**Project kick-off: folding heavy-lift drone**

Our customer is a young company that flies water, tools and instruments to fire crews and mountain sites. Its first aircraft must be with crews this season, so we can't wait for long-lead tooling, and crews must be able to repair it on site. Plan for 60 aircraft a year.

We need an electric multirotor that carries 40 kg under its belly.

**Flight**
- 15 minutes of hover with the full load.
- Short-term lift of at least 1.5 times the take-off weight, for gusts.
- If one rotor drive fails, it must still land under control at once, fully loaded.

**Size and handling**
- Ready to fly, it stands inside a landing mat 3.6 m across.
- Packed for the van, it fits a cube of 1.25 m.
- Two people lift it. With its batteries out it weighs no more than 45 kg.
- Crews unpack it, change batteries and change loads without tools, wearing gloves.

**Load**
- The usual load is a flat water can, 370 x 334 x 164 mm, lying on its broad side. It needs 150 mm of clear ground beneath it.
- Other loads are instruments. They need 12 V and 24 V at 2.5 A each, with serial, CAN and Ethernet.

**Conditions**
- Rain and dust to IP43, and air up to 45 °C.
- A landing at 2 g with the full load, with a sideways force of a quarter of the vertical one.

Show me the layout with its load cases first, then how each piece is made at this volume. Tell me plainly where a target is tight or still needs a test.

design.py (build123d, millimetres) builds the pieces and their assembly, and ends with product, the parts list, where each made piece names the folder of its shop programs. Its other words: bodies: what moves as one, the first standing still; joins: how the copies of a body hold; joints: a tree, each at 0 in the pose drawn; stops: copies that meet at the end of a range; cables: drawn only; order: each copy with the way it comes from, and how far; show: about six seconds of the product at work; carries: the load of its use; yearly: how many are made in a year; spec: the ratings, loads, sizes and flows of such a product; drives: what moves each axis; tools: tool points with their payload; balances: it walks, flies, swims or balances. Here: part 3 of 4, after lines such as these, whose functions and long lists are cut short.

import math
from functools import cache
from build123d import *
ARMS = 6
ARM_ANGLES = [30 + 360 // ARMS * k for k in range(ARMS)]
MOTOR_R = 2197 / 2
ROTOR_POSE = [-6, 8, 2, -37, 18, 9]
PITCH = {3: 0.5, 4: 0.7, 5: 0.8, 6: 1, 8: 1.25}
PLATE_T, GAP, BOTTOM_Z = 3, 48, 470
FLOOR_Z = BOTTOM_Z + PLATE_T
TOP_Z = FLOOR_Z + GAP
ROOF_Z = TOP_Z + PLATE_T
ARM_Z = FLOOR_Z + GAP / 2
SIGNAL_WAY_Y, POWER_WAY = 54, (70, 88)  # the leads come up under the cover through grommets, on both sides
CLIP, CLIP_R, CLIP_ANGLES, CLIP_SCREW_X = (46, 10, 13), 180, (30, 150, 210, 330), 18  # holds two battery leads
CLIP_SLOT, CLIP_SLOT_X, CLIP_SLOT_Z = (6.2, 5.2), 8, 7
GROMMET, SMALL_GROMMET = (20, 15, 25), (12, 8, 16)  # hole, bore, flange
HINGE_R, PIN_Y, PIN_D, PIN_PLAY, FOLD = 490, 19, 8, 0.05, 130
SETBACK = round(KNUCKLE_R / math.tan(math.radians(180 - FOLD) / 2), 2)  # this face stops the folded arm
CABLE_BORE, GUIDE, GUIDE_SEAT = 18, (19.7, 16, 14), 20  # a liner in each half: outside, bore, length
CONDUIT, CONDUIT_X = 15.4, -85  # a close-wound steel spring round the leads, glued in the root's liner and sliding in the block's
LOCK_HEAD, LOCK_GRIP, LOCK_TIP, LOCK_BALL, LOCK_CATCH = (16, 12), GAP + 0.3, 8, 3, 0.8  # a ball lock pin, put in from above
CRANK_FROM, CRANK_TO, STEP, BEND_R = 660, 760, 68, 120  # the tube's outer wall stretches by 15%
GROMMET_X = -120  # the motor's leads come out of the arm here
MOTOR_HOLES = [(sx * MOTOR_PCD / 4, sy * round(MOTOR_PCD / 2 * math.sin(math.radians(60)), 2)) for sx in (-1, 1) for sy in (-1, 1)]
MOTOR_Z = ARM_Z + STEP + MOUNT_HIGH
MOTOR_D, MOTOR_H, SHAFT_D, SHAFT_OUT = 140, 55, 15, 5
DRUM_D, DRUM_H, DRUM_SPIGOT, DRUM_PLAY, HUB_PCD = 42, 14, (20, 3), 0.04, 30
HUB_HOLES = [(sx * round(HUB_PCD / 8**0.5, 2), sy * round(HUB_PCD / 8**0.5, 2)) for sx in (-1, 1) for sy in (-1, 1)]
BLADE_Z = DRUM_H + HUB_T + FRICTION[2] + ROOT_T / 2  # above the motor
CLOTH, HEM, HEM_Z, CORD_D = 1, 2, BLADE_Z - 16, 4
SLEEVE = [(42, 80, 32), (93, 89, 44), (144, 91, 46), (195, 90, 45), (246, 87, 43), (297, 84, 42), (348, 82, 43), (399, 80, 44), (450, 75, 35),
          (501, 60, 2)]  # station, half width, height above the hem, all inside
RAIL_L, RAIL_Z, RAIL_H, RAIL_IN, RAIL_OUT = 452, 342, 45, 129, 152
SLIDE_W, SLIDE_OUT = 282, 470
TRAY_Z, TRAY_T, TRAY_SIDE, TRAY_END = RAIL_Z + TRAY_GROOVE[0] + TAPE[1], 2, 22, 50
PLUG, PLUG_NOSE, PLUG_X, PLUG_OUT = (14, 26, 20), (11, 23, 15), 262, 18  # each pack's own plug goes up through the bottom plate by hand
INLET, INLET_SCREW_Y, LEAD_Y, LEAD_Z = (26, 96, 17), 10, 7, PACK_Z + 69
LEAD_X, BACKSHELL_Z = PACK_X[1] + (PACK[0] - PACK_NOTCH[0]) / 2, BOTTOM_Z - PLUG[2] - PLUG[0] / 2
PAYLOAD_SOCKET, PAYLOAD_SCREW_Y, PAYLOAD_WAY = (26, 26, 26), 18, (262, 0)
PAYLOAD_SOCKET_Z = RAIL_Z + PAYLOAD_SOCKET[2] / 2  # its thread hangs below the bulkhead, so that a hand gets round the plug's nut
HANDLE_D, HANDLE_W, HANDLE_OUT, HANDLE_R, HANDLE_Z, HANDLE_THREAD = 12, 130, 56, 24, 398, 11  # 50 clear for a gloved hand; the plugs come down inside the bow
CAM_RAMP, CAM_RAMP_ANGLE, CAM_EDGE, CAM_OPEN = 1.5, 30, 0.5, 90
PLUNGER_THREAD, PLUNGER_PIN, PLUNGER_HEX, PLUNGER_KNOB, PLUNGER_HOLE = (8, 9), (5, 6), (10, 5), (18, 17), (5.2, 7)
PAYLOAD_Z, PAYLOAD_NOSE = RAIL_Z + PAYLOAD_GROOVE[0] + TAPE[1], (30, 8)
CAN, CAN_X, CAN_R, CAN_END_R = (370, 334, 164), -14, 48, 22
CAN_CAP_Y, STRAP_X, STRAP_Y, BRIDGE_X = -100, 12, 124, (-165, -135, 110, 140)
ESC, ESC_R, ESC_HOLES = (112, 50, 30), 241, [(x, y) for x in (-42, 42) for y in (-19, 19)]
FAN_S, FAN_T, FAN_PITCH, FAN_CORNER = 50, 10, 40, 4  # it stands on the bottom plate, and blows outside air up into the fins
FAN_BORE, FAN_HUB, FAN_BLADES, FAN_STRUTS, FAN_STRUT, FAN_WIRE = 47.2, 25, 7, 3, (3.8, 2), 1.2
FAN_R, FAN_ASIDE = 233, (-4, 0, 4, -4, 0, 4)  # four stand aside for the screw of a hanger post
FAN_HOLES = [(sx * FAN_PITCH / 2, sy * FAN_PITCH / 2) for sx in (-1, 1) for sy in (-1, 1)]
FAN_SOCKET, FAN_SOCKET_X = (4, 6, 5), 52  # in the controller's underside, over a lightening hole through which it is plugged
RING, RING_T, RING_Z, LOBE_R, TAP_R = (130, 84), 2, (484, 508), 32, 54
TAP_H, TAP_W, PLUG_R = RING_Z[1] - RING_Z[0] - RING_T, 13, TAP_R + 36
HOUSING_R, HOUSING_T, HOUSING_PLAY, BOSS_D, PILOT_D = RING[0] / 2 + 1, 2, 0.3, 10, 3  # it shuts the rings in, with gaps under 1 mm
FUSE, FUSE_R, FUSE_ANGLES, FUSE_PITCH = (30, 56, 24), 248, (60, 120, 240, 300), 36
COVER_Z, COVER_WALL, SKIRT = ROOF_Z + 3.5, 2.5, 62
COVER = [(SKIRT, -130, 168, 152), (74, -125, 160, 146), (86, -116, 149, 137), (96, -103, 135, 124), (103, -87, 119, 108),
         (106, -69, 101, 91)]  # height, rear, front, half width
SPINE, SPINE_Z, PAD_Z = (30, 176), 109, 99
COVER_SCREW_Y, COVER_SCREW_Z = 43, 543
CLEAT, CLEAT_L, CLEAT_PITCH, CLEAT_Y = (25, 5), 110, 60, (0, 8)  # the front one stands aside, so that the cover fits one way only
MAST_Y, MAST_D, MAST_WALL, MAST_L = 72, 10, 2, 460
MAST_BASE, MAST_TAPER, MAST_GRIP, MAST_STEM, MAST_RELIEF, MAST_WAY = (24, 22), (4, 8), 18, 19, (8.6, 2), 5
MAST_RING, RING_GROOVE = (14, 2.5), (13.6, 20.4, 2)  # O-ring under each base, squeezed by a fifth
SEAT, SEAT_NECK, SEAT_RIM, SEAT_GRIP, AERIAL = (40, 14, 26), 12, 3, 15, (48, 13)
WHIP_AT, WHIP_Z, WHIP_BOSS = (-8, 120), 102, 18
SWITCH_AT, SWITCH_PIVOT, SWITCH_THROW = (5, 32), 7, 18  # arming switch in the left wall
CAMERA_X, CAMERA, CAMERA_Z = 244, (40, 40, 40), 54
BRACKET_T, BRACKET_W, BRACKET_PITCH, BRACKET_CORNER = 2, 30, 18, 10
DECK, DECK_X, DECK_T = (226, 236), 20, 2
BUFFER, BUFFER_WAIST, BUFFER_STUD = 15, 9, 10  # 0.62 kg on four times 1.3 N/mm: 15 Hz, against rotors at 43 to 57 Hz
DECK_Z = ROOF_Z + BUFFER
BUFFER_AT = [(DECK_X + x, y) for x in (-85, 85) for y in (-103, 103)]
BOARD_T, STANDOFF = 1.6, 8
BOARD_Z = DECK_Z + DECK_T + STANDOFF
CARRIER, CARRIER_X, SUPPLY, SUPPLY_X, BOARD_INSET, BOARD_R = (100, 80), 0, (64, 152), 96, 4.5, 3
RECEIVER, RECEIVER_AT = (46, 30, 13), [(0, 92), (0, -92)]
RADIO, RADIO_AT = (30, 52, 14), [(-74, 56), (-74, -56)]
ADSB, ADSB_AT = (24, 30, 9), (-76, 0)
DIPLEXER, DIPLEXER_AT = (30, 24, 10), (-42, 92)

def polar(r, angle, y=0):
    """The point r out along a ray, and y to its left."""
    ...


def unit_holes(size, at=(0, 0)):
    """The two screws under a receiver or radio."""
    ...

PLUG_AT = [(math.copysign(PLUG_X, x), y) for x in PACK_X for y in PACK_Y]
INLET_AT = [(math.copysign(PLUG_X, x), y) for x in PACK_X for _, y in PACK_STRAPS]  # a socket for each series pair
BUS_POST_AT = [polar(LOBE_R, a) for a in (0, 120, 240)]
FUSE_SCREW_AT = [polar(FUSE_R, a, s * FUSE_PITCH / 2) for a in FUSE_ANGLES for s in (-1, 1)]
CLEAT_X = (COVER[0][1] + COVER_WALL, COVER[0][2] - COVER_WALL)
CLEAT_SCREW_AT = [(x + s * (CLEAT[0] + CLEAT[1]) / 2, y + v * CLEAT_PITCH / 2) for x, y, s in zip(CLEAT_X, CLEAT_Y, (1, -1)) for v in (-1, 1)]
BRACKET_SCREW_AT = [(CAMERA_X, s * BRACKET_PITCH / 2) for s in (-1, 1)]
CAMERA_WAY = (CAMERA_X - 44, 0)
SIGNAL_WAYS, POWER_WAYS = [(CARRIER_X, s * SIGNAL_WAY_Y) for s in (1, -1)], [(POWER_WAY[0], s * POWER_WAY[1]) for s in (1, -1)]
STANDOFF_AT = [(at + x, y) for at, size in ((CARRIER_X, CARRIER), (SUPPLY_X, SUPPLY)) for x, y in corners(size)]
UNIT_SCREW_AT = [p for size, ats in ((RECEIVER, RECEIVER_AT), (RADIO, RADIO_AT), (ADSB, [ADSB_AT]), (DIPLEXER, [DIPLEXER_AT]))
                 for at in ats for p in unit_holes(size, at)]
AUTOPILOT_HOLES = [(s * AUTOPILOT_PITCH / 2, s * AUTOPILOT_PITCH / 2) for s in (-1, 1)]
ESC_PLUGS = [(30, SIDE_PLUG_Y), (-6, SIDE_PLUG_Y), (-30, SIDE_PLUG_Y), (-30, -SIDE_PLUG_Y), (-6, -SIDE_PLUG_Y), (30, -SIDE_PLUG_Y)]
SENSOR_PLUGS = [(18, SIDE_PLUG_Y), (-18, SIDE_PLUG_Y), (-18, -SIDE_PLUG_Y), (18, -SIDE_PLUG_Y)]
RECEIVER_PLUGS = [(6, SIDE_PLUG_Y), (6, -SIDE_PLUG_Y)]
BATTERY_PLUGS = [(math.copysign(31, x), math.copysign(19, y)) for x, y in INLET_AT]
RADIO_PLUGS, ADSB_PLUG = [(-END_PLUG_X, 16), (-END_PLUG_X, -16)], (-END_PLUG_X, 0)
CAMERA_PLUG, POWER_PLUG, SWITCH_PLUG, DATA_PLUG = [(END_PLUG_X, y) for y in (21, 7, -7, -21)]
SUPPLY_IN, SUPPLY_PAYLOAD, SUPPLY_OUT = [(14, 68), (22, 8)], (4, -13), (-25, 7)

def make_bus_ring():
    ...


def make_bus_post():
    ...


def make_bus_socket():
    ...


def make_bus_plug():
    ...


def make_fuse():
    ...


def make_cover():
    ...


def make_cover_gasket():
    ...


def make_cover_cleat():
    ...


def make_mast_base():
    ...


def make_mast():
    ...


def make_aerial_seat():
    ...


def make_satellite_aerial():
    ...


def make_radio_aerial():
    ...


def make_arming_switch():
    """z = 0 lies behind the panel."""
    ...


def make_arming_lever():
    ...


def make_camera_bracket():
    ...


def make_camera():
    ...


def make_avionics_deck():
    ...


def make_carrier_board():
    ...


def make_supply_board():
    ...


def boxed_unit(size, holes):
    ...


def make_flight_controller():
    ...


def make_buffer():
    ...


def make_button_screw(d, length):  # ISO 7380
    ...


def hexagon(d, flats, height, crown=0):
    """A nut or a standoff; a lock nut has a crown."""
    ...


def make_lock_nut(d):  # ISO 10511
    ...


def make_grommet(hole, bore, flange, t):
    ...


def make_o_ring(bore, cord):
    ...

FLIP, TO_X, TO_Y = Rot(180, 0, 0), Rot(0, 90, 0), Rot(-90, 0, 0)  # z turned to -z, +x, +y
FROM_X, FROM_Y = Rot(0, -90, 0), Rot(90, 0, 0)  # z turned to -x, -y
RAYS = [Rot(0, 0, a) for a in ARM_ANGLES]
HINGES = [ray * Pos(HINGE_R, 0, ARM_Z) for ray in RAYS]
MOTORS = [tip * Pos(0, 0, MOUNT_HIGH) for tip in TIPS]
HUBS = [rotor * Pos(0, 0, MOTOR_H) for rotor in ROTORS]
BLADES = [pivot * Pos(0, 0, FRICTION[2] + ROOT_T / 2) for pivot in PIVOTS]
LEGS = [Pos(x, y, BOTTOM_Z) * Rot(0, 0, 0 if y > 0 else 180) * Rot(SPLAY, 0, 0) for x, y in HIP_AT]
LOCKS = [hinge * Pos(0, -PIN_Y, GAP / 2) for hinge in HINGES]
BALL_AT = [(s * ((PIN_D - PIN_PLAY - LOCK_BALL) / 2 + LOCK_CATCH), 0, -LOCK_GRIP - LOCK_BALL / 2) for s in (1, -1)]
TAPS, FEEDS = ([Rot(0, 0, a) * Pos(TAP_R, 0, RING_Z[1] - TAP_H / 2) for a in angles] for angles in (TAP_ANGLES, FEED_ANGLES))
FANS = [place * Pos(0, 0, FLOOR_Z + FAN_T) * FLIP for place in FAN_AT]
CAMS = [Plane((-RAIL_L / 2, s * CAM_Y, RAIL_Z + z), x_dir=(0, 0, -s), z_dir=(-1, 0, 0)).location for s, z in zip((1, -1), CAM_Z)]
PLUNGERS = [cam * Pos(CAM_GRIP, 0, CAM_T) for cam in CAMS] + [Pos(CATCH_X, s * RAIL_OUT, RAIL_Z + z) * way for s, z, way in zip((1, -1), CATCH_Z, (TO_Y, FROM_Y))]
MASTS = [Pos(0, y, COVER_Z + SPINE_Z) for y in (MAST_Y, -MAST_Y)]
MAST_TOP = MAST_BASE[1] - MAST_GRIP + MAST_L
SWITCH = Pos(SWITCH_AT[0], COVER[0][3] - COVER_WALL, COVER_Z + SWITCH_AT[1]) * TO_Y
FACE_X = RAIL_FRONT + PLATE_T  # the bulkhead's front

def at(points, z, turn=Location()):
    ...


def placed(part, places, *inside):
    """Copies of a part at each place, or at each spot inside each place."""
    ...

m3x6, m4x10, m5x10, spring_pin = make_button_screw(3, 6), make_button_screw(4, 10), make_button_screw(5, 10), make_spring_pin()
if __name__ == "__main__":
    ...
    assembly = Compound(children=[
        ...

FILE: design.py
        *placed(make_bus_post(), at(BUS_POST_AT, FLOOR_Z + HOUSING_T)),  # Bus post
        *placed(make_button_screw(4, 12), at(BUS_POST_AT, BOTTOM_Z, FLIP) + at(BUS_POST_AT, RING_Z[1] + RING_T)),  # Bus screw
        *placed(make_bus_ring(), [Pos(0, 0, RING_Z[0]) * Rot(0, 0, 60), Pos(0, 0, RING_Z[1])]),  # Bus ring
        *placed(make_bus_socket(), TAPS + FEEDS),  # Bus socket
        *placed(make_bus_plug(), TAPS),  # Bus plug
        *placed(make_bus_plug(), FEEDS),  # Fused plug
        *placed(make_fuse(), [Rot(0, 0, a) for a in FUSE_ANGLES], Pos(FUSE_R, 0, FLOOR_Z)),  # Fuse
        *placed(make_button_screw(4, 8), at(FUSE_SCREW_AT, BOTTOM_Z, FLIP)),  # Fuse screw
        *placed(make_buffer(), at(BUFFER_AT, ROOF_Z)),  # Buffer
        *placed(make_lock_nut(4), at(BUFFER_AT, TOP_Z, FLIP) + at(BUFFER_AT, DECK_Z + DECK_T)),  # Buffer nut
        Pos(0, 0, DECK_Z) * make_avionics_deck(),  # Avionics deck-1
        *placed(make_grommet(*GROMMET, DECK_T), at(POWER_WAYS, DECK_Z + DECK_T)),  # Deck grommet
        *placed(hexagon(3, 5.5, STANDOFF), at(STANDOFF_AT, DECK_Z + DECK_T)),  # Standoff
        *placed(make_button_screw(3, 5), at(STANDOFF_AT, DECK_Z, FLIP) + at(STANDOFF_AT, BOARD_Z + BOARD_T)),  # Board screw
        Pos(CARRIER_X, 0, BOARD_Z) * make_carrier_board(),  # Carrier board-1
        Pos(SUPPLY_X, 0, BOARD_Z) * make_supply_board(),  # Supply board-1
        Pos(CARRIER_X, 0, BOARD_Z + BOARD_T) * make_flight_controller(),  # Flight controller-1
        *placed(m3x6, at(AUTOPILOT_HOLES, BOARD_Z, Pos(CARRIER_X, 0) * FLIP)),  # Flight controller screw
        *placed(boxed_unit(RECEIVER, unit_holes(RECEIVER)), at(RECEIVER_AT, DECK_Z + DECK_T)),  # Satellite receiver
        Pos(*RADIO_AT[0], DECK_Z + DECK_T) * boxed_unit(RADIO, unit_holes(RADIO)),  # Radio-1
        Pos(*RADIO_AT[1], DECK_Z + DECK_T) * boxed_unit(RADIO, unit_holes(RADIO)),  # Backup radio-1
        Pos(*DIPLEXER_AT, DECK_Z + DECK_T) * boxed_unit(DIPLEXER, unit_holes(DIPLEXER)),  # Diplexer-1
        Pos(*ADSB_AT, DECK_Z + DECK_T) * boxed_unit(ADSB, unit_holes(ADSB)),  # Traffic receiver-1
        *placed(m3x6, at(UNIT_SCREW_AT, DECK_Z, FLIP)),  # Unit screw
        *placed(make_cover_cleat(), [Pos(x, y, ROOF_Z) * Rot(0, 0, turn) for x, y, turn in zip(CLEAT_X, CLEAT_Y, (0, 180))]),  # Cover cleat
        *placed(make_button_screw(4, 8), at(CLEAT_SCREW_AT, TOP_Z, FLIP)),  # Cleat screw
        Pos(0, 0, ROOF_Z) * make_cover_gasket(),  # Cover gasket-1
        Pos(0, 0, COVER_Z) * make_cover(),  # Cover-1
        *placed(make_button_screw(4, 8), [Pos(x, y + s * COVER_SCREW_Y, COVER_SCREW_Z) * way for x, y, way in zip(COVER[0][1:3], CLEAT_Y, (FROM_X, TO_X)) for s in (-1, 1)]),  # Cover screw
        *placed(make_o_ring(*MAST_RING), MASTS, Pos(0, 0, MAST_RING[1] / 2 - RING_GROOVE[2])),  # Mast seal
        *placed(make_mast_base(), MASTS),  # Mast base
        *placed(hexagon(10, 16, 5), MASTS, Pos(0, 0, PAD_Z - SPINE_Z) * FLIP),  # Mast nut
        *placed(make_mast(), MASTS, Pos(0, 0, MAST_TOP - MAST_L)),  # Mast
        *placed(make_aerial_seat(), MASTS, Pos(0, 0, MAST_TOP - SEAT_GRIP)),  # Aerial seat
        *placed(make_satellite_aerial(), MASTS, Pos(0, 0, MAST_TOP - SEAT_GRIP + SEAT[2])),  # Satellite aerial
        Pos(*WHIP_AT, COVER_Z + WHIP_Z) * make_radio_aerial(),  # Radio aerial-1
        Pos(*WHIP_AT, COVER_Z + WHIP_Z - WHIP_BOSS) * FLIP * hexagon(6, 10, 3.2),  # Aerial nut-1
        SWITCH * make_arming_switch(),  # Arming switch-1
        SWITCH * Pos(0, 0, SWITCH_PIVOT) * Rot(0, -SWITCH_THROW / 2, 0) * make_arming_lever(),  # Arming lever-1
        SWITCH * Pos(0, 0, COVER_WALL) * hexagon(6, 10, 3.2),  # Switch nut-1
        Pos(CAMERA_X, 0, ROOF_Z) * make_camera_bracket(),  # Camera bracket-1
        *placed(make_button_screw(3, 10), at(BRACKET_SCREW_AT, ROOF_Z + BRACKET_T)),  # Bracket screw
        *placed(make_lock_nut(3), at(BRACKET_SCREW_AT, TOP_Z, FLIP)),  # Bracket nut
        Pos(CAMERA_X, 0, ROOF_Z + CAMERA_Z) * make_camera(),  # Camera-1
        *placed(make_button_screw(3, 8), [Pos(CAMERA_X, s * (CAMERA[1] / 2 + BRACKET_T), ROOF_Z + CAMERA_Z) * way for s, way in ((1, TO_Y), (-1, FROM_Y))]),  # Camera screw
    ])


# ---- The product
BLACK, BRIGHT, STAINLESS = "black anodised", "aluminium", "stainless steel"
AL6061, AL7075, AL5052 = "aluminium 6061-T6", "aluminium 7075-T6", "aluminium 5052-H32"
PIN_STEEL = "alloy steel 42CrMo4"  # as sold, 30 HRC
MOTOR = "brushless outrunner motor 12422, 100 KV, 50.4 V, 150 A peak, shaft 15"
FAN = "axial fan 50 x 50 x 10, 12 V, 18 m3/h, 1.2 W, ball bearings, IP55, M4 brass inserts"
TOGGLE = "sealed toggle switch with locking lever, on-off, 3 A, bush M6 x 0.75"
LOCK = "ball lock pin 8 x 48, button head, hardened stainless, 58 kN double shear"
PLUNGER = "index plunger M8 with short thread, pin 5, travel 6, stainless, spring 5 to 14 N"


def made(name, material, finish, **more):
    return {name: {"folder": name.lower().replace(" ", "_"), "material": material, "finish": finish, **more}}


def unit(bought, material, finish, grams, *threads, **more):
    return {"bought": bought, "material": material, "finish": finish, "grams": grams, **({"threads": list(threads)} if threads else {}), **more}


def thread(d, a, b, male=False, pitch=None):
    return {"male": male, "d": d, "pitch": pitch or PITCH[d], "from": list(a), "to": list(b)}


def holes_up(d, points, z0, z1):
    return [thread(d, (x, y, z0), (x, y, z1)) for x, y in points]


def standard(size, finish=STAINLESS):
    return {"bought": size, "finish": finish}


PIECES = {
    **made("Bottom plate", AL6061, "#26272a anodised"), **made("Top plate", AL6061, "#3a3b3d anodised"), **made("Frame spacer", AL6061, BLACK),
    **made("Hinge block", AL7075, "#55565a anodised"), **made("Hip block", AL6061, BLACK),
    **made("Arm root", AL7075, "#55565a anodised"), **made("Hinge pin", PIN_STEEL, "nickel"),
    **made("Cable guide", "PA12", "black plastic"), **made("Cable clip", "PA12", "black plastic"), **made("Arm", AL6061, BLACK), **made("Motor mount", AL6061, BLACK),
    **made("Hub drum", AL6061, BRIGHT), **made("Hub plate", AL7075, BRIGHT), **made("Hub cap", AL7075, BRIGHT),
    **made("Sleeve", "fabric", "#4d4f52 fabric", flexible=True), **made("Sleeve panel", "fabric", "#4d4f52 fabric", flexible=True),
    **made("Leg socket", AL6061, BLACK), **made("Leg", AL6061, BLACK), **made("Foot collar", AL6061, BLACK), **made("Foot", "rubber EPDM", "black rubber"),
    **made("Hanger post", AL6061, BLACK), **made("Rail", AL6061, BLACK), **made("Right rail", AL6061, BLACK), **made("Tie rod", AL6061, BLACK),
    **made("Bulkhead", AL6061, BLACK), **made("Cam", "stainless steel 420", STAINLESS),
    **made("Tray", AL5052, BLACK), **made("Tray rib", AL5052, BLACK), **made("Tray handle", AL6061, BLACK), **made("Payload plate", AL6061, BLACK),
    **made("Tray mat", "rubber EPDM", "black rubber"), **made("Payload pad", "rubber EPDM", "black rubber"),
    **made("Bus post", "PA6-GF30", "black plastic"), **made("Bus ring", "copper", "tin"),
    **made("Bus housing", "PA12", "black plastic"), **made("Bus lid", "PA12", "black plastic"),
    **made("Avionics deck", AL6061, BLACK), **made("Carrier board", "FR4", "green"), **made("Supply board", "FR4", "green"),
    **made("Cover cleat", AL6061, BLACK), **made("Cover gasket", "foam", "black foam"), **made("Cover", "PA12", "#6f6c68 paint"),
    **made("Mast base", AL6061, BLACK), **made("Mast", AL6061, BLACK), **made("Aerial seat", AL6061, BLACK), **made("Camera bracket", AL5052, BLACK),
    "Motor base": unit(MOTOR, "aluminium 7075", BLACK, 290, *holes_up(5, MOTOR_HOLES, 0, 8)),
    "Motor winding": unit(MOTOR, "copper on silicon steel", "copper", 990),
    "Motor bearing": unit(MOTOR, "bearing steel", "steel", 30),  # 6002-2RS
    "Motor bell": unit(MOTOR, "aluminium and steel", BLACK, 630, *holes_up(4, HUB_HOLES, MOTOR_H, MOTOR_H - 10)),
    "Speed controller": unit("brushless speed controller 12S, 50.4 V, 180 A, limited to 150 A and 3400 rpm, sensorless, potted, bullet sockets, "
                             "raised heat sink and 12 V fan socket", "aluminium", BLACK, 290, *holes_up(4, ESC_HOLES, 0, -7)),
    "Fan frame": unit(FAN, "pbt, glass-filled", "black plastic", 17.5, *holes_up(4, FAN_HOLES, FAN_T, 0)),
    "Fan rotor": unit(FAN, "pbt, glass-filled, on a steel ring magnet", "dark grey plastic", 9.6),
    "Blade CCW": unit("folding propeller blade 40 x 13.1 in, carbon fibre, anticlockwise", "carbon fibre", "black", 115),
    "Blade CW": unit("folding propeller blade 40 x 13.1 in, carbon fibre, clockwise", "carbon fibre", "black", 115),
    "Blade screw": unit("shoulder screw 8 x 20, M6, ISO 7379, 12.9", "alloy steel 12.9", "zinc steel", 15.1, thread(6, (0, 0, -2), (0, 0, -11), True)),
    "Friction washer": unit("precision acetal shim 8.2 x 32 x 1, filled with PTFE, within 0.03", "acetal (POM)", "black plastic", 1.1),
    "Blade spring": unit("three disc springs DIN 2093 A 16 x 8.2 x 0.9 in series, free length 3.75, 880 N at 3", "stainless spring steel 301", STAINLESS, 3.2),
    "Hinge bush": unit("flanged composite bush 8 x 10 x 9.5, flange 15", "mild steel strip with sintered bronze and PTFE lining", "tin-plated steel", 2.75),
    "Lock pin": unit(LOCK, "stainless steel 420", STAINLESS, 30), "Lock ball": unit(LOCK, "stainless steel 420", STAINLESS, 0.11),
    **{name: unit("slotted spring pin ISO 8752 4 x 16, heavy duty, 11.24 kN", "spring steel", "oiled spring steel", 0.933) for name in ("Block pin", "Hip pin", "Stop pin")},
    "Plunger body": unit(PLUNGER, "stainless steel 303", STAINLESS, 4.5, thread(PLUNGER_THREAD[0], (0, 0, -1), (0, 0, -PLUNGER_THREAD[1]), True)),
    "Plunger": unit(PLUNGER, "steel pin with a PA6 knob", "black", 6),
    "Glide tape": unit("self-adhesive nylon glide tape 12 x 0.5, filled with molybdenum disulphide", "PA6", "black plastic", 3.1, flexible=True),
    "Bumper": {"bought": "FOOT 10x6", "finish": "black rubber"},
    **{name: unit("rubber grommet for a 20 mm hole, 20 x 15, 2 mm panel", "rubber", "black rubber", 2, flexible=True) for name in ("Grommet", "Deck grommet")},
    "Plate grommet": unit("rubber grommet for a 12 mm hole, 12 x 8, 3 mm panel", "rubber", "black rubber", 1, flexible=True),
    "Harness grommet": unit("rubber grommet for a 20 mm hole, 20 x 15, 3 mm panel", "rubber", "black rubber", 2.2, flexible=True),
    "Mast seal": {"bought": "ORING 14x2.5", "material": "rubber EPDM", "finish": "black rubber"},
    "Cam screw": unit("shoulder screw 8 x 10, M6, ISO 7379, 12.9", "alloy steel 12.9", "zinc steel", 11.1, thread(6, (0, 0, -2), (0, 0, -11), True)),
    "Battery pack": unit("lithium polymer battery pack 6S, 22.2 V, 30 Ah, with protection, balancer and thermistor, isolated CAN", "lithium polymer cells", "#18191b plastic", 3000),
    "Pack strap": unit("hook-and-loop strap 25 x 550", "fabric", "black fabric", 11, flexible=True),
    "Arm strap": unit("hook-and-loop strap 25 x 500", "fabric", "black fabric", 10, flexible=True),
    "Battery plug": unit("keyed push-pull latching anti-spark plug, 2 poles of 150 A and 3 signal pins, 60 V, 25 N to mate, angled backshell", "PA6-GF30", "black plastic", 22),
    "Battery socket": unit("keyed twin push-pull latching socket with series bridge, 150 A, 3 signal pins, 60 V", "PA6-GF30", "black plastic", 65,
                           *holes_up(4, [(0, s * INLET_SCREW_Y) for s in (-1, 1)], 0, 7)),  # brass inserts
    "Fuse": unit("fuse holder with 150 A 58 V fuse and Hall current sensor", "PA6-GF30", "#c8372d plastic", 60,
                 *holes_up(4, [(0, s * FUSE_PITCH / 2) for s in (-1, 1)], 0, 7)),
    "Bus socket": unit("keyed power socket with solder pins, 2 poles, 60 V, 150 A", "brass", "#d9a514 plastic", 12),
    "Bus plug": unit("keyed power plug, 2 poles, 60 V, 150 A", "PA6", "#d9a514 plastic", 12),
    "Fused plug": unit("keyed power plug with a 10 A 58 V blade fuse in it, 2 poles", "PA6", "#c8372d plastic", 12),
    "Payload socket": unit("circular connector M23, 17 pins, angled surface housing, 125 V, 7 A", "zinc", "nickel", 70),

    "Can": unit("water can 17 l", "HDPE", "#c9a87c plastic", 1500, thread(96, (CAN[0] / 2 + 14, CAN_CAP_Y, 0), (CAN[0] / 2 + 48, CAN_CAP_Y, 0), True, 6)),
    "Can cap": unit("water can cap with spout", "HDPE", "#c9a87c plastic", 130, thread(96, (0, 0, 0), (0, 0, 34), pitch=6)),
    "Long strap": unit("hook-and-loop strap 25 x 1200", "fabric", "black fabric", 25, flexible=True),
    "Cross strap": unit("hook-and-loop strap 25 x 1100", "fabric", "black fabric", 23, flexible=True),
    "Buffer": unit("silicone gel vibration mount, waisted, 1.3 N/mm, for 0.1 to 0.25 kg, two studs M4", "silicone gel and steel", "#8fa3b0 rubber", 7,
                   thread(4, (0, 0, 0), (0, 0, -BUFFER_STUD), True), thread(4, (0, 0, BUFFER), (0, 0, BUFFER + BUFFER_STUD), True)),
    "Standoff": unit("brass pillar M3 x 8, tapped through", "brass", "brass", 1.3, thread(3, (0, 0, 0), (0, 0, STANDOFF))),
    "Flight controller": unit("flight controller module with three inertial units, 5.3 V 2.5 W", "aluminium", "#e8741c anodised", 35, *holes_up(3, AUTOPILOT_HOLES, 0, 6)),
    "Satellite receiver": unit("RTK satellite receiver, 5.3 V 1 W", "aluminium", BLACK, 30, *holes_up(3, unit_holes(RECEIVER), 0, 6)),
    "Radio": unit("2.4 GHz radio for video and data, two Ethernet ports and a serial one, 5.3 V 3 W", "aluminium", "#3d6fa8 anodised", 45, *holes_up(3, unit_holes(RADIO), 0, 6)),
    "Backup radio": unit("data radio 902-928 MHz with a remote-switched output, 5.3 V 3 W", "aluminium", "#3d6fa8 anodised", 45, *holes_up(3, unit_holes(RADIO), 0, 6)),
    "Diplexer": unit("passive diplexer 900 MHz and 2.4 GHz, three coaxial sockets", "aluminium", BRIGHT, 18, *holes_up(3, unit_holes(DIPLEXER), 0, 6)),
    "Traffic receiver": unit("ADS-B receiver with built-in aerial, 5.3 V 0.2 W", "ABS", "black plastic", 8, *holes_up(3, unit_holes(ADSB), 0, 6)),
    "Satellite aerial": unit("multi-band satellite aerial 48 mm, stud M8", "ASA", "black plastic", 30, thread(8, (0, 0, 0), (0, 0, -9), True)),
    "Radio aerial": unit("T aerial 2.4 GHz and 900 MHz, sealed base, stud M6", "ASA", "black plastic", 12, thread(6, (0, 0, 0), (0, 0, -25), True)),
    "Arming switch": unit(TOGGLE, "brass", "nickel", 3.4, thread(6, (0, 0, 0), (0, 0, 9), True, 0.75)), "Arming lever": unit(TOGGLE, "brass", "chrome", 0.6),
    "Camera": unit("pilot's camera with H.264 encoder and Ethernet, 12 V 2 W, IP65", "aluminium", BLACK, 70,
                   *[thread(3, (0, s * CAMERA[1] / 2, 0), (0, s * (CAMERA[1] / 2 - 7), 0)) for s in (-1, 1)]),
    # Every screw in a tapped hole, and every plain nut, goes on with medium thread-locker
    **{name: standard("ISO7380 M4x10") for name in ("Spacer screw", "Hip screw", "Bulkhead screw", "Fan screw")},
    **{name: standard("ISO7380 M4x8") for name in ("Controller screw", "Root screw", "Fuse screw", "Cleat screw", "Cover screw", "Battery socket screw")},
    **{name: standard("ISO7380 M3x6") for name in ("Payload socket screw", "Flight controller screw", "Unit screw")},
    **{name: standard(size) for name, size in {
        "Hinge screw": "ISO7380 M5x10", "Clip screw": "TAPPING 2.9x9.5", "Hinge washer": "ISO7089 M6", "Hinge nut": "ISO7040 M6", "Mount bolt": "ISO7380 M5x50",
        "Mount nut": "ISO7040 M5", "Port screw": "ISO7380 M5x6", "Motor screw": "ISO4762 M5x12", "Hub screw": "ISO4762 M4x35", "Leg bolt": "ISO7380 M4x40",
        "Leg nut": "ISO10511 M4", "Post screw": "ISO7380 M5x12", "Rail screw": "ISO7380 M5x55", "Cam spring": "DIN137 M8", "Bus screw": "ISO7380 M4x12",
        "Buffer nut": "ISO10511 M4", "Mast nut": "ISO4035 M10x1", "Aerial nut": "ISO4035 M6", "Bracket screw": "ISO7380 M3x10", "Bracket nut": "ISO10511 M3",
        "Camera screw": "ISO7380 M3x8", "Board screw": "ISO7380 M3x5", "Switch nut": "ISO4035 M6x0.75", "Socket screw": "ISO7380 M4x16",
        "Tie screw": "ISO7380 M4x30", "Handle screw": "ISO7380 M5x12", "Housing screw": "TAPPING 3.9x9.5"}.items()},
}


def copies(name, count, first=1):
    return [f"{name}-{n}" for n in range(first, first + count)]


def of(k, *names):
    """The copies that belong to arm or leg k; a name with a count stands for so many on each."""
    return [copy for name in names for piece, n in [name if isinstance(name, tuple) else (name, 1)] for copy in copies(piece, n, k * n + 1)]


def point(place, *xyz):
    return [round(v, 3) for v in (place * Pos(*xyz)).position]


def heading(place, *xyz):
    return [round(b - a, 5) for a, b in zip(place.position, (place * Pos(*xyz)).position)]


def blade(k, side):
    return f"Blade {'CW' if k % 2 else 'CCW'}-{k // 2 * 2 + side + 1}"


ZUP, ZDOWN, FRONT, REAR, LEFT, RIGHT = [0, 0, 1], [0, 0, -1], [1, 0, 0], [-1, 0, 0], [0, 1, 0], [0, -1, 0]
EACH = range(ARMS)
LOCK_OUT = 240  # lifted clear of the arms; it goes back into the block's lugs for the journey
SLEEVE_OFF, SLEEVE_TURN, SLEEVE_SWING = 480, 15, 200  # a sleeve is pulled off with its blades turned a little aside, and is then held upright over the hub
BLADE_SWING = (208, 206)  # from folded, through open at 90, until its leading or its trailing edge meets a hub screw
STOWED = -25  # with its blades so far off their arms, the folded aircraft fits its case, 1168 square
SLIDES = ("tray", "payload")

BODIES = {"frame": ["Bottom plate-1"],
          "tray": ["Tray-1", "Tray rib-1", *copies("Tray mat", 2), *copies("Tray handle", 2), *copies("Handle screw", 4), *copies("Battery pack", 8), *copies("Pack strap", 4)],
          "payload": ["Payload plate-1", *copies("Payload pad", 4), "Can-1", "Can cap-1", "Long strap-1", "Cross strap-1"], "arming lever": ["Arming lever-1"]}
JOINTS = [{"name": "arming", "type": "hinge", "on": "frame", "moves": "arming lever", "at": point(SWITCH, 0, 0, SWITCH_PIVOT), "axis": heading(SWITCH, *LEFT),
           "range": [0, SWITCH_THROW], "holds_by": ["Arming lever-1", "Arming switch-1"]}]
STOPS = []
for k in EACH:
    n, next_n = k + 1, (k + 1) % ARMS + 1
    BODIES |= {f"arm {n}": of(k, "Arm", "Arm strap", "Arm root", ("Hinge bush", 2), ("Root screw", 2), "Grommet", "Motor mount", ("Mount bolt", 2), ("Mount nut", 2), "Port screw",
                              "Motor base", "Motor winding", ("Motor bearing", 2), ("Motor screw", 4)) + of(k, ("Cable guide", 2))[1:],
               f"lock {n}": of(k, "Lock pin"), **{f"ball {n}{side}": [ball] for side, ball in zip("ab", of(k, ("Lock ball", 2)))},
               f"rotor {n}": of(k, "Motor bell", "Hub drum", "Hub plate", "Hub cap", ("Hub screw", 4), ("Friction washer", 4), ("Blade spring", 2), ("Blade screw", 2)),
               f"blade {n}a": [blade(k, 0)], f"blade {n}b": [blade(k, 1)], f"sleeve {n}": of(k, "Sleeve", "Sleeve panel"), f"fan {n}": of(k, "Fan rotor")}
    JOINTS += [
        {"name": f"lock {n}", "type": "slide", "on": "frame", "moves": f"lock {n}", "at": point(HINGES[k], 0, -PIN_Y, 0), "axis": ZUP, "range": [0, LOCK_OUT],
         "comes_out": True, "after": {f"ball {n}{side}": LOCK_CATCH for side in "ab"}, "holds_by": [f"Lock ball-{2 * k + 1}", f"Hinge block-{n}"]},
        *[{"name": f"ball {n}{side}", "type": "slide", "on": f"lock {n}", "moves": f"ball {n}{side}", "at": point(LOCKS[k], *p), "axis": heading(RAYS[k], *way),
           "range": [0, LOCK_CATCH], "holds_by": [ball, f"Lock pin-{n}"]} for side, ball, p, way in zip("ab", of(k, ("Lock ball", 2)), BALL_AT, (REAR, FRONT))],
        # An arm passes over its neighbour's root once that is half folded, with its blades turned away; folded, it is held by its strap and the case's foam
        {"name": f"fold {n}", "type": "hinge", "on": "frame", "moves": f"arm {n}", "at": point(HINGES[k], 0, PIN_Y, 0), "axis": ZUP, "range": [0, FOLD],
         "after": {f"lock {n}": LOCK_OUT, f"lock {next_n}": LOCK_OUT, f"rotor {next_n}": 180, f"fold {next_n}": 60, f"rotor {n}": -ROTOR_POSE[k]}},
        {"name": f"rotor {n}", "type": "hinge", "on": f"arm {n}", "moves": f"rotor {n}", "at": point(MOTORS[k], 0, 0, 20), "axis": ZUP},
        {"name": f"fan {n}", "type": "hinge", "on": "frame", "moves": f"fan {n}", "at": point(FANS[k], 0, 0, FAN_T / 2), "axis": ZDOWN},
        {"name": f"sleeve {n}", "type": "turn-slide", "on": f"rotor {n}", "moves": f"sleeve {n}", "at": point(HUBS[k], SLEEVE_SWING - SLEEVE_OFF, 0, BLADE_Z - SLEEVE_SWING),
         "axis": heading(HUBS[k], *FRONT), "about": heading(HUBS[k], *RIGHT), "range": {"slide": [0, SLEEVE_OFF], "turn": [0, 90]}, "loose": True,
         "after": {f"rotor {n}": SLEEVE_TURN - ROTOR_POSE[k], f"sleeve {n}.slide": SLEEVE_OFF}},
        *[{"name": f"blade {n}{'ab'[side]}", "type": "hinge", "on": f"rotor {n}", "moves": f"blade {n}{'ab'[side]}", "at": point(BLADES[2 * k + side], 0, 0, 0),
           "axis": ZDOWN if side else ZUP, "range": [0, BLADE_SWING[(k + side) % 2]], "holds_by": [f"Friction washer-{4 * k + 2 * side + 1}", blade(k, side)]} for side in (0, 1)]]
    STOPS += [{"joint": f"fold {n}", "at": angle, "between": of(k, "Arm root", "Hinge block")} for angle in (0, FOLD)]
    STOPS.append({"joint": f"lock {n}", "at": 0, "between": of(k, "Lock pin", "Hinge block")})
PLUGS_OUT = {f"plug {n}": PLUG_OUT for n in range(1, len(PLUG_AT) + 1)}
for k, (name, place) in enumerate(zip(PLUGS_OUT, PLUG_AT)):  # the plugs hang on the packs' leads, and leave with the tray
    BODIES[name] = of(k, "Battery plug")
    JOINTS.append({"name": name, "type": "slide", "on": "tray", "moves": name, "at": [*place, FLOOR_Z], "axis": ZDOWN, "range": [0, PLUG_OUT], "comes_out": True,
                   "holds_by": [*BODIES[name], f"Battery socket-{k // 2 + 1}"]})
    STOPS.append({"joint": name, "at": 0, "between": JOINTS[-1]["holds_by"]})
for k, (name, slider, z) in enumerate(zip(SLIDES, ("Tray-1", "Payload plate-1"), (TRAY_Z, PAYLOAD_Z))):
    BODIES |= {f"{name} cam": of(k, "Cam", "Plunger body"), f"{name} lock": of(k, "Plunger"), f"{name} catch": of(k + 2, "Plunger")}
    JOINTS += [{"name": f"{name} cam", "type": "hinge", "on": "frame", "moves": f"{name} cam", "at": point(CAMS[k], 0, 0, 0), "axis": FRONT, "range": [0, CAM_OPEN],
                "after": {f"{name} lock": PLUNGER_PIN[1]}, "holds_by": of(k, "Cam spring", "Cam")},
               *[{"name": f"{name} {what}", "type": "slide", "on": on, "moves": f"{name} {what}", "at": point(PLUNGERS[n], 0, 0, 0), "axis": heading(PLUNGERS[n], *ZUP),
                  "range": [0, PLUNGER_PIN[1]], "holds_by": of(n, "Plunger", "Plunger body")} for what, on, n in (("lock", f"{name} cam", k), ("catch", "frame", k + 2))],
               {"name": name, "type": "slide", "on": "frame", "moves": name, "at": [0, 0, z], "axis": REAR, "range": [0, SLIDE_OUT], "comes_out": True,
                "after": {f"{name} lock": PLUNGER_PIN[1], f"{name} cam": CAM_OPEN, f"{name} catch": PLUNGER_PIN[1], **(PLUGS_OUT if name == "tray" else {})}}]
    STOPS += [{"joint": name, "at": 0, "between": [slider, f"Bumper-{2 * k + 1}"]},
              *[{"joint": f"{name} cam", "at": angle, "between": of(k, "Cam", "Stop pin")} for angle in (0, CAM_OPEN)]]

RAILS, BUS_PLUGS = ("Rail-1", "Right rail-1"), copies("Bus plug", len(TAPS)) + copies("Fused plug", len(FEEDS))
JOINS = [
    *[[*of(k, a, b), how] for k in EACH for a, b, how in (("Arm root", "Arm", "glue"), ("Motor mount", "Arm", "glue"), ("Grommet", "Arm", "snap"), ("Arm strap", "Arm", "tie"))],
    *[[guide, half, "glue"] for k in EACH for guide, half in zip(of(k, ("Cable guide", 2)), of(k, "Hinge block", "Arm root"))],
    *[[pin, held, "press"] for k in EACH for side, plate in enumerate(("Bottom plate-1", "Top plate-1")) for pin in of(k + side * ARMS, ("Block pin", 2))
      for held in (plate, f"Hinge block-{k + 1}")],
    *[[*of(k, "Hip pin", held), "press"] for k in range(4) for held in ("Hip block", "Leg socket")],
    *[[*of(k, "Stop pin"), side, "press"] for k, side in enumerate(RAILS)],
    *[[tape, side, "glue"] for k, side in enumerate(RAILS) for tape in of(k, ("Glide tape", 2))],
    *[[bumper, "Bulkhead-1", "glue"] for bumper in copies("Bumper", 4)],
    *[[*of(k, "Sleeve", "Sleeve panel"), "sew"] for k in EACH],
    *[[bush, f"Arm root-{k + 1}", "press"] for k in EACH for bush in of(k, ("Hinge bush", 2))],
    *[[*of(k, "Foot", "Foot collar"), "glue"] for k in range(4)],
    *[[*of(k, "Mast", end), "glue"] for k in range(2) for end in ("Mast base", "Aerial seat")],
    *[[socket, ring, "solder"] for socket in copies("Bus socket", len(TAPS + FEEDS)) for ring in copies("Bus ring", 2)],
    *[[plug, f"Bus socket-{n}", "press"] for n, plug in enumerate(BUS_PLUGS, 1)],  # its contact springs grip it, and it pulls out by hand
    *[[pad, "Payload plate-1", "glue"] for pad in copies("Payload pad", 4)],
    *[[strap, "Can-1", "tie"] for strap in ("Long strap-1", "Cross strap-1")],
    *[[f"Pack strap-{k + 1}", held, "tie"] for k in range(4) for held in of(k, ("Battery pack", 2))],
    *[[strap, "Tray-1", "tie"] for strap in copies("Pack strap", 4)],
    ["Tray rib-1", "Tray-1", "weld"],  # TIG, stitched
    *[[mat, "Tray-1", "glue"] for mat in copies("Tray mat", 2)],
    *[[grommet, "Top plate-1", "snap"] for grommet in ("Plate grommet-1", *copies("Harness grommet", 4, 2))],
    *[[grommet, "Avionics deck-1", "snap"] for grommet in copies("Deck grommet", 2)],
    ["Cover gasket-1", "Top plate-1", "glue"], ["Harness grommet-1", "Bottom plate-1", "snap"],
]


def put(what, way=None, travel=0):
    return {"put": [what] if isinstance(what, str) else list(what), **({"from": way, "travel": travel} if way else {})}


def aside(name, steps, way, travel):
    """A group that is built on the bench, and then put in."""
    return [{"group": name, "steps": steps}, put(f"@{name}", way, travel)]


def leg_steps(k):
    down, across = (heading(LEGS[k], *v) for v in (ZDOWN, FRONT))
    back = [-v for v in across]
    bolts, nuts = of(k, ("Leg bolt", 3)), of(k, ("Leg nut", 3))
    return [put(of(k, "Leg"), down, 60), put(bolts[:2], across, 45), put(nuts[:2], back, 12), put(of(k, "Foot collar"), down, 30), put(bolts[2:], across, 45),
            put(nuts[2:], back, 12), put(of(k, "Foot"), down, 15)]


def arm_steps(k):
    out, inward, left, right = (heading(RAYS[k], *v) for v in (FRONT, REAR, LEFT, RIGHT))
    bushes = of(k, ("Hinge bush", 2))
    return aside(f"arm {k + 1}", [
        put(of(k, "Arm")), put(of(k, "Grommet"), ZUP, 10), *aside(f"root {k + 1}", [
            put(of(k, "Arm root")), put(bushes[:1], ZUP, 12), put(bushes[1:], ZDOWN, 12), put(of(k, ("Cable guide", 2))[1:], inward, 45)], inward, 50),
        put(of(k, ("Root screw", 2)), ZDOWN, 12), put(of(k, "Motor mount"), out, 45), put(of(k, "Port screw"), out, 10),
        put(of(k, "Motor base", "Motor winding", ("Motor bearing", 2), "Motor bell"), ZUP, 10), put(of(k, ("Motor screw", 4)), ZDOWN, 16),
        put(of(k, ("Mount bolt", 2)), right, 55), put(of(k, ("Mount nut", 2)), left, 12),
        {"put": of(k, "Arm strap"), "in_place": "threaded"}], out, 30)


def over_lever(what, way, straight):
    """So far straight over the switch's bush, and then along its leaning lever."""
    lean = math.tan(math.radians(SWITCH_THROW / 2))
    return {"put": what, "path": [[0, way * straight, 0], [-way * 0.5, 0, 0], [round(-way * 14 * lean, 2), way * 14, 0]]}


def every(name, each):
    return copies(name, each * ARMS)


ORDER = [
    put("Bottom plate-1"), put("Harness grommet-1", ZUP, 10),
    put(copies("Cable clip", 4), ZUP, 10), put(copies("Clip screw", 8), ZDOWN, 12),
    *[put(of(k, "Fan frame", "Fan rotor"), ZUP, 10) for k in EACH], put(every("Fan screw", 4), ZDOWN, 14),
    put(copies("Leg socket", 4), ZDOWN, 10), put(copies("Hip block", 4), ZUP, 10), put(copies("Socket screw", 16), ZUP, 20), put(copies("Hip pin", 4), ZUP, 20),
    put(copies("Hanger post", 6), ZDOWN, 10), put(copies("Post screw", 6), ZUP, 16),
    put(every("Hinge block", 1), ZUP, 10), put(every("Hinge screw", 4), ZDOWN, 14), put(every("Block pin", 2), ZDOWN, 20),
    *[put(of(k, ("Cable guide", 2))[:1], heading(RAYS[k], *FRONT), 45) for k in EACH],
    put(every("Frame spacer", 6), ZUP, 10), put(every("Spacer screw", 6), ZDOWN, 14),
    put(copies("Fuse", 4) + copies("Battery socket", 4), ZUP, 10), put(copies("Fuse screw", 8) + copies("Battery socket screw", 8), ZDOWN, 12),
    put("Bus housing-1", ZUP, 10), put(copies("Bus post", 3), ZUP, 40), put(copies("Bus screw", 3), ZDOWN, 16),
    *aside("bus", [put("Bus ring-1"), put(copies("Bus socket", len(TAPS + FEEDS)), ZUP, 8), put("Bus ring-2", ZUP, 8)], ZUP, 30),
    put(copies("Bus screw", 3, 4), ZUP, 16), put(copies("Housing screw", 3), ZUP, 40),
    *[put(plug, heading(tap, *FRONT), 14) for plug, tap in zip(BUS_PLUGS, TAPS + FEEDS)], put("Bus lid-1", ZUP, 12), put("Housing screw-4", ZUP, 16),
    *aside("top", [
        put("Top plate-1"), put(["Plate grommet-1", *copies("Harness grommet", 4, 2)], ZUP, 10),
        put(every("Speed controller", 1), ZDOWN, 10), put(every("Controller screw", 4), ZUP, 12),
        put(copies("Cover cleat", 2), ZUP, 10), put(copies("Cleat screw", 4), ZDOWN, 12), put(copies("Buffer", 4), ZUP, 14), put(copies("Buffer nut", 4), ZDOWN, 10),
        put("Camera bracket-1", ZUP, 10), put(copies("Bracket screw", 2), ZUP, 14), put(copies("Bracket nut", 2), ZDOWN, 10),
        put("Camera-1", ZUP, 45), put("Camera screw-1", LEFT, 12), put("Camera screw-2", RIGHT, 12)], ZUP, 45),
    put(copies("Spacer screw", 36, 37) + copies("Hinge screw", 24, 25) + copies("Hip screw", 24), ZUP, 14), put(copies("Block pin", 12, 13), ZUP, 20),
    *[step for k, (side, inward) in enumerate(zip(RAILS, (RIGHT, LEFT)))
      for step in aside(f"rail {k + 1}", [put(side), put(of(k, ("Glide tape", 2)), inward, 16), put(of(k, "Stop pin"), REAR, 12)], ZDOWN, 10)],
    put(copies("Rail screw", 6), ZDOWN, 60), put("Tie rod-1", ZDOWN, 30), put("Tie screw-1", LEFT, 35), put("Tie screw-2", RIGHT, 35),
    *aside("bulkhead", [put("Bulkhead-1"), put(copies("Bumper", 4), REAR, 10), put("Payload socket-1", FRONT, 10), put(copies("Payload socket screw", 2), FRONT, 10)], ZDOWN, 135),
    put(copies("Bulkhead screw", 4), FRONT, 14),
    *[step for k in range(4) for step in leg_steps(k)],
    *[step for k in EACH for step in arm_steps(k)],
    put(every("Hinge pin", 1), ZUP, 64), put(every("Hinge washer", 1), ZDOWN, 14), put(every("Hinge nut", 1), ZDOWN, 14),
    *[put(of(k, "Lock pin", ("Lock ball", 2)), ZUP, 60) for k in EACH],
    *aside("avionics", [
        put("Avionics deck-1"), put(copies("Deck grommet", 2), ZUP, 10),
        put([*copies("Standoff", 8), *copies("Satellite receiver", 2), "Radio-1", "Backup radio-1", "Diplexer-1", "Traffic receiver-1"], ZUP, 10),
        put(copies("Board screw", 8) + copies("Unit screw", 12), ZDOWN, 10),
        *aside("autopilot", [put("Carrier board-1"), put("Flight controller-1", ZUP, 10), put(copies("Flight controller screw", 2), ZDOWN, 10)], ZUP, 10),
        put("Supply board-1", ZUP, 10), put(copies("Board screw", 8, 9), ZUP, 10)], ZUP, 20),
    put(copies("Buffer nut", 4, 5), ZUP, 10), put("Cover gasket-1", ZUP, 60),
    *aside("cover", [
        put("Cover-1"), put(copies("Mast seal", 2), ZUP, 10), put([*copies("Mast base", 2), "Radio aerial-1"], ZUP, 30), put([*copies("Mast nut", 2), "Aerial nut-1"], ZDOWN, 14),
        over_lever(["Arming switch-1", "Arming lever-1"], -1, 9.2), over_lever(["Switch nut-1"], 1, 6.7),
        put(copies("Mast", 2), ZUP, 22), put(copies("Aerial seat", 2), ZUP, 20), put(copies("Satellite aerial", 2), ZUP, 14)], ZUP, 60),
    put(copies("Cover screw", 2), REAR, 12), put(copies("Cover screw", 2, 3), FRONT, 12),
    put(every("Hub drum", 1), ZUP, 10), put(every("Hub plate", 1), ZUP, 10), put(every("Hub screw", 4), ZUP, 35), put(every("Friction washer", 4)[::2], ZUP, 10),
    put(copies("Blade CCW", 6) + copies("Blade CW", 6), ZUP, 10), put(every("Friction washer", 4)[1::2], ZUP, 10), put(every("Hub cap", 1), ZUP, 10),
    put(every("Blade spring", 2), ZUP, 10), put(every("Blade screw", 2), ZUP, 35),
    *aside("tray", [
        put("Tray-1"), put("Tray rib-1", ZUP, 20), put(copies("Tray mat", 2), ZUP, 60),
        put("Tray handle-1", REAR, 10), put(copies("Handle screw", 2), FRONT, 14), put("Tray handle-2", FRONT, 10), put(copies("Handle screw", 2, 3), REAR, 14),
        *[put(pack, ZUP, 110) for pack in copies("Battery pack", 8)], {"put": copies("Pack strap", 4), "in_place": "threaded"}], REAR, SLIDE_OUT + 80),
    put(copies("Battery plug", 8), ZDOWN, PLUG_OUT),
    *aside("payload", [
        put("Payload plate-1"), put(copies("Payload pad", 4), ZDOWN, 10), put("Can-1", ZDOWN, 10), put("Can cap-1", FRONT, 40),
        {"put": ["Long strap-1"], "in_place": "threaded"}, {"put": ["Cross strap-1"], "in_place": "threaded"}], REAR, SLIDE_OUT + 60),
    put(copies("Cam", 2), REAR, 12), put(copies("Cam spring", 2), REAR, 10), put(copies("Cam screw", 2), REAR, 24),
    *[put(of(k, "Plunger body", "Plunger"), heading(place, *ZUP), 20) for k, place in enumerate(PLUNGERS)],
    *[step for k in EACH for step in aside(f"sleeve {k + 1}", [put(of(k, "Sleeve panel")), put(of(k, "Sleeve"), ZUP, 10)], heading(HUBS[k], *FRONT), SLEEVE_OFF)],
]


def cable(d, finish, *corners, body="frame", place=Location(), then=None):
    """A cable in straight runs that rounds each corner at just over three diameters. then: from this corner on, it lies on that body."""
    c = [Vector(point(place, *p)) for p in corners]
    ways = [(b - a).normalized() for a, b in zip(c, c[1:])]
    on = lambda i: then[1] if then and i >= then[0] else body
    through = [(on(0), c[0], ways[0])]
    for i, (u, v) in enumerate(zip(ways, ways[1:]), 1):
        reach = 3.1 * d * math.tan(math.radians(u.get_angle(v)) / 2)
        through += [(on(i), c[i] - u * reach, u), (on(i), c[i] + v * reach, v)] if reach > 0.5 else [(on(i), c[i], (u + v).normalized())]
    through.append((on(len(c) - 1), c[-1], ways[-1]))
    return {"d": d, "finish": finish, "through": [[b, [round(x, 2) for x in p], [round(x, 3) for x in u]] for b, p, u in through]}


def round_at(r, angle, z, y=0):
    return (*polar(r, angle, y), z)


def onto(plug, z, board_x=CARRIER_X):
    """The last two corners of a lead that comes down on a plug of a board."""
    return (board_x + plug[0], plug[1], z), (board_x + plug[0], plug[1], BOARD_Z + BOARD_T)


def up_to(plug, place, z=BOARD_Z + 24):
    """A lead from between the plates: up through a grommet, in its own place of ten, and the deck's slot, and over to its plug on the carrier board."""
    x, y = polar(5, 36 * place)
    foot = (CARRIER_X + x, math.copysign(SIGNAL_WAY_Y, plug[1]) + y)
    return (*foot, SIGNAL_Z), (*foot, z), *onto(plug, z)


def feed_to(way, plug, z):
    """A lead from between the plates to a plug of the supply board."""
    return (*way, z), (*way, FEED_Z), *onto(plug, FEED_Z, SUPPLY_X)


RED, DARK, SIGNAL = "#c0281e rubber", "black rubber", "#55585c rubber"
POWER_D, FEED_D, SIGNAL_D, SIGNAL_Z, LOW_Z, FEED_Z = 6, 5, 2.5, TOP_Z - 5.5, FLOOR_Z + 11, BOARD_Z + 40
PLUS_Z, MINUS_Z, BUS_Z = (RING_Z[1] - share * TAP_H for share in (0.25, 0.75, 0.5))
UNIT_Z, STEM_Z = DECK_Z + DECK_T, COVER_Z + SPINE_Z - MAST_STEM
SLACK = [(19, 18), (19, -38), (57, -38), (57, 0), (84, 0)]  # beyond a controller and aside: this wave gives 59 mm, and a full fold takes 43
CABLES = []
for k, (ray, hub) in enumerate(zip(RAYS, HUBS)):
    inner, outer, out, tip = ESC_R - ESC[0] / 2, ESC_R + ESC[0] / 2, MOTOR_R + GROMMET_X, ARM_Z + STEP
    for y, dz, colour in ((1.8, -3.1, RED), (-3.6, 0, DARK), (1.8, 3.1, DARK)):  # three phases, one above another in the wave, then through hinge and arm
        lean, z, top = dz * math.tan(math.atan2(STEP, CRANK_TO - CRANK_FROM) / 2), ARM_Z + 2 * dz, ARM_Z + 2 * dz + POWER_D
        CABLES.append(cable(POWER_D, colour, (outer, SLACK[0][1], top), (outer + SLACK[0][0], SLACK[0][1], top), *[(outer + u, v, z) for u, v in SLACK[1:]],
                            (HINGE_R + CONDUIT_X - 5, y, ARM_Z + dz), (HINGE_R - SETBACK, y, ARM_Z + dz), (HINGE_R + SETBACK, y, ARM_Z + dz),
                            (CRANK_FROM - lean, y, ARM_Z + dz), (CRANK_TO - lean, y, tip + dz), (out - 80, y, tip + dz), (out - 40, y, tip + dz - 7),
                            (out - dz, y, tip + dz - 7), (out - dz, y, MOTOR_Z + 12 + dz), (MOTOR_R - MOTOR_D / 2 + 7, 2 * y, MOTOR_Z + 3),
                            place=ray, then=(len(SLACK) + 3, f"arm {k + 1}")))
    CABLES.append(cable(CONDUIT, "stainless steel", *[(HINGE_R + x, 0, ARM_Z) for x in (CONDUIT_X, -SETBACK, SETBACK, SETBACK + GUIDE[2])], place=ray, then=(2, f"arm {k + 1}")))
    CABLES += [cable(POWER_D, colour, (PLUG_R, 0, pole), (120, 0, pole), (160, y, PLUS_Z), (inner, y, PLUS_Z), place=ray) for colour, pole, y in ((RED, PLUS_Z, 10), (DARK, MINUS_Z, -10))]
    CABLES.append(cable(SIGNAL_D, SIGNAL, round_at(inner, ARM_ANGLES[k], SIGNAL_Z), round_at(130, ARM_ANGLES[k], SIGNAL_Z), *up_to(ESC_PLUGS[k], (0, 2, 5, 5, 7, 0)[k])))
    fan_z, side, socket = FLOOR_Z + FAN_T - FAN_WIRE / 2, FAN_ASIDE[k], ESC_R + FAN_SOCKET_X
    CABLES += [cable(FAN_WIRE, colour, (FAN_R + FAN_HUB / 2, side + y, fan_z), (FAN_R + FAN_S / 2 + 8, side + y, fan_z), (socket - 10, y, fan_z), (socket, y, fan_z),
                     (socket, y, TOP_Z - ESC[2] + FAN_SOCKET[2]), place=ray) for colour, y in ((RED, FAN_WIRE / 2), (DARK, -FAN_WIRE / 2))]
    # The sleeve's draw cord runs over its mouth and round the hub's drum, which keeps it on; its tail hangs beside the motor
    (x, w, h), side, drum = SLEEVE[0], 1 if k in (3, 5) else -1, DRUM_D / 2 + CORD_D / 2
    half = [(x + 2 * HEM, 0.65 * w, HEM_Z + h + CORD_D + CLOTH), (x + 2 * HEM, w, HEM_Z + 0.65 * h + CORD_D),
            (x + 2 * HEM, w + 3 * CORD_D, HEM_Z - CORD_D), (x / 2, w / 1.5, DRUM_H / 2), (-drum / 2, drum, DRUM_H / 2), (-drum - 1, drum / 2.5, DRUM_H / 2)]
    loop = [(u, side * v, z) for u, v, z in half[3:]] + [(u, -side * v, z) for u, v, z in half[::-1]] + [(u, side * v, z) for u, v, z in half[:3]]
    CABLES.append(cable(CORD_D, "#77797c fabric", loop[-1], *loop, (30, side * (w + 4 * CORD_D), HEM_Z - 60), body=f"sleeve {k + 1}", place=hub))
# Each pack to its plug: plus, the data of its cells and thermistor, and minus. They hang in a quarter circle, which rolls as the plug is pulled
SLANT = round(math.sqrt(0.5), 3)
BOW = [(LEAD_X, LEAD_Z, -SLANT), (PLUG_X - (BACKSHELL_Z - LEAD_Z), LEAD_Z, SLANT), (PLUG_X, BACKSHELL_Z, SLANT)]
for n, (x, y) in enumerate(PLUG_AT, 1):
    s, bodies = math.copysign(1, x), ("tray", f"plug {n}", f"plug {n}")
    CABLES += [{"d": d, "finish": colour, "through": [[body, [s * u, round(y + s * v, 2), z], [s * SLANT, 0, rise]] for body, (u, z, rise) in zip(bodies, BOW)]}
               for d, colour, v in ((POWER_D, RED, LEAD_Y), (SIGNAL_D, SIGNAL, 0), (POWER_D, DARK, -LEAD_Y))]
for (x, y), plug in zip(INLET_AT, BATTERY_PLUGS):  # each series pair: plus through its fuse, and minus, to the bus
    sx, sy, face, ray, a = math.copysign(1, x), math.copysign(1, y), PLUG_X - INLET[0] / 2, CLIP_ANGLES[0], FUSE_ANGLES[0]
    mirrored = lambda *points: [(sx * u, sy * v, z) for u, v, z in points]
    clipped = lambda u: [round_at(CLIP_R + u, ray, FLOOR_Z + CLIP_SLOT_Z, v) for v in (-22, 22)]
    leaving = lambda u: [(face, *clipped(u)[0][1:]), *clipped(u)]
    fuse = lambda v: round_at(FUSE_R, a, LOW_Z, v)
    tap = lambda z: (round_at(125, a, z), round_at(PLUG_R, a, z))
    CABLES += [cable(POWER_D, RED, *mirrored(*leaving(CLIP_SLOT_X), fuse(-70), fuse(-FUSE[1] / 2))),
               cable(POWER_D, RED, *mirrored(fuse(FUSE[1] / 2), fuse(62), *tap(PLUS_Z))),
               cable(POWER_D, DARK, *mirrored(*leaving(-CLIP_SLOT_X), *tap(MINUS_Z))),
               cable(SIGNAL_D, SIGNAL, *mirrored((face, 52, LOW_Z), (200, 52, LOW_Z), (135, 52, SIGNAL_Z)), *up_to(plug, {(1, 1): 9, (-1, 1): 6, (-1, -1): 4, (1, -1): 1}[sx, sy]))]

CABLES += [cable(SIGNAL_D, SIGNAL, round_at(FUSE_R - FUSE[0] / 2, a, LOW_Z + 2, y), round_at(215, a, LOW_Z + 2, y), round_at(165, a, SIGNAL_Z, y), *up_to(plug, place))
           for a, y, plug, place in zip(FUSE_ANGLES, (12, -12, 12, -12), SENSOR_PLUGS, (1, 3, 6, 8))]
# Two twin leads feed the supply board, each from its own fused plug and by its own way
(way_x, way_y), under = POWER_WAY, FLOOR_Z + 6
CABLES += [cable(FEED_D, RED, (PLUG_R, 0, BUS_Z), (118, 0, BUS_Z), (118, 50, under), *feed_to(POWER_WAYS[0], SUPPLY_IN[0], under)),
           cable(FEED_D, RED, (-PLUG_R, 0, BUS_Z), (-118, 0, BUS_Z), (-112, -45, under), (-45, -108, under), (30, -108, under), *feed_to((way_x - 3, -way_y), SUPPLY_IN[1], under))]
# The leads to the masts, the T aerial and the switch lie in loops, so that the cover lifts 100 mm to be unplugged
for (x, y), plug, mast in zip(RECEIVER_AT, RECEIVER_PLUGS, MASTS):
    top, mast_y = UNIT_Z + RECEIVER[2], mast.position.Y
    CABLES += [cable(SIGNAL_D, SIGNAL, (x + 12, y, top), (x + 12, y, BOARD_Z + 30), *onto(plug, BOARD_Z + 30)),
               cable(SIGNAL_D, DARK, (x, y, top), (x, y, top + 20), (x - 55, y, top + 20), (x - 55, mast_y, STEM_Z - 16), (0, mast_y, STEM_Z - 16), (0, mast_y, STEM_Z),
                     point(mast, 0, 0, MAST_TOP - SEAT_GRIP + SEAT[2] - 9))]
CABLES += [cable(SIGNAL_D, SIGNAL, (x, 0.75 * y, UNIT_Z + size[2]), (x, 0.75 * y, BOARD_Z + 24), *onto(plug, BOARD_Z + 24))
           for (x, y), size, plug in zip([*RADIO_AT, ADSB_AT], (RADIO, RADIO, ADSB), [*RADIO_PLUGS, ADSB_PLUG])]
RADIO_TOP, PORT_Z, LOOP_Z, (port_x, port_y) = UNIT_Z + RADIO[2], UNIT_Z + DIPLEXER[2], UNIT_Z + 42, DIPLEXER_AT
CABLES += [cable(SIGNAL_D, DARK, (x, 1.3 * y, RADIO_TOP), (x, 1.3 * y, z), (port_x - 9, port_y + v, z), (port_x - 9, port_y + v, PORT_Z))
           for (x, y), v, z in zip(RADIO_AT, (7, -7), (LOOP_Z - 16, LOOP_Z))]  # both radios share the T aerial
PAYLOAD_BACK, CAMERA_BACK = FACE_X + PAYLOAD_SOCKET[0], CAMERA_X - CAMERA[0] / 2


def from_payload(y, z):
    """From the payload's socket, round the tray's handle and up through the bottom plate."""
    round_handle = RAIL_L / 2 + HANDLE_OUT + HANDLE_D
    return ((PAYLOAD_BACK, y, PAYLOAD_SOCKET_Z), (round_handle, y, PAYLOAD_SOCKET_Z), (round_handle, y, HANDLE_Z + 2 * HANDLE_D), (PAYLOAD_WAY[0], y, BOTTOM_Z - 20),
            (PAYLOAD_WAY[0], y, z), (150, y, z))


def from_camera(y):
    return (CAMERA_BACK, y, ROOF_Z + CAMERA_Z), (CAMERA_WAY[0], y, ROOF_Z + CAMERA_Z), (CAMERA_WAY[0], y, SIGNAL_Z - 5), (170, y, SIGNAL_Z - 5), (130, 20 + y, SIGNAL_Z)


def to_radio(place, y):
    """An Ethernet lead, up through the left grommet to the 2.4 GHz radio."""
    foot, top = up_to(RADIO_PLUGS[0], place, LOOP_Z - 8)[:2]
    return foot, top, (RADIO_AT[0][0] + 8, y, top[2]), (RADIO_AT[0][0] + 8, y, RADIO_TOP)


CABLES += [
    cable(SIGNAL_D, DARK, (port_x + 9, port_y, PORT_Z), (port_x + 9, port_y, LOOP_Z), (50, 104, LOOP_Z), (50, 130, LOOP_Z), (*WHIP_AT, LOOP_Z), (*WHIP_AT, COVER_Z + WHIP_Z - 25)),
    cable(4, RED, *onto(SUPPLY_OUT, BOARD_Z + 28, SUPPLY_X)[::-1], *onto(POWER_PLUG, BOARD_Z + 28)),
    cable(SIGNAL_D, SIGNAL, (SWITCH_AT[0], COVER[0][3] - COVER_WALL - 14, COVER_Z + SWITCH_AT[1]), (SWITCH_AT[0], 120, COVER_Z + SWITCH_AT[1]),
          (90, 120, COVER_Z + SWITCH_AT[1]), (90, 90, 596), *onto(SWITCH_PLUG, 596)),
    cable(SIGNAL_D, DARK, *from_camera(-1.5), *up_to(CAMERA_PLUG, 8)),
    cable(SIGNAL_D, DARK, *from_camera(1.5), *to_radio(7, 52)),
    cable(FEED_D, DARK, *from_payload(-3, 500), *feed_to((way_x + 3, -way_y), SUPPLY_PAYLOAD, 500)),
    cable(SIGNAL_D, SIGNAL, *from_payload(1.2, 506), (120, -20, SIGNAL_Z), *up_to(DATA_PLUG, 2)),
    cable(SIGNAL_D, SIGNAL, *from_payload(4, 506), (120, 30, SIGNAL_Z), *to_radio(4, 60)),
]


def all_six(name, value):
    return {name.format(k + 1): value(k) if callable(value) else value for k in EACH}


def released(share):
    """The lock pins' balls and the tray's two sprung pins, drawn back."""
    return {**all_six("ball {}a", share * LOCK_CATCH), **all_six("ball {}b", share * LOCK_CATCH), "tray lock": share * PLUNGER_PIN[1], "tray catch": share * PLUNGER_PIN[1]}


product = {
    "name": "Heavy-lift folding hexacopter",
    "yearly": 60,
    "pieces": PIECES,
    "bodies": BODIES,
    "joins": JOINS,
    "joints": JOINTS,
    "stops": STOPS,
    # Direct drive, 0.095 N m/A: 87 A in loaded hover, 149 A at full thrust; 3400 rpm
    "drives": [{"joint": f"rotor {k + 1}", "by": of(k, "Motor base", "Motor bell"), "rated": 9.1, "peak": 14.2, "speed": 20400, "brake": False} for k in EACH],
    "tools": [{"on": "Payload plate-1", "at": [0, 0, PAYLOAD_Z], "payload_kg": 40}],
    "balances": True,
    "carries": [{"on": ["Payload plate-1"], "newtons": 392}],
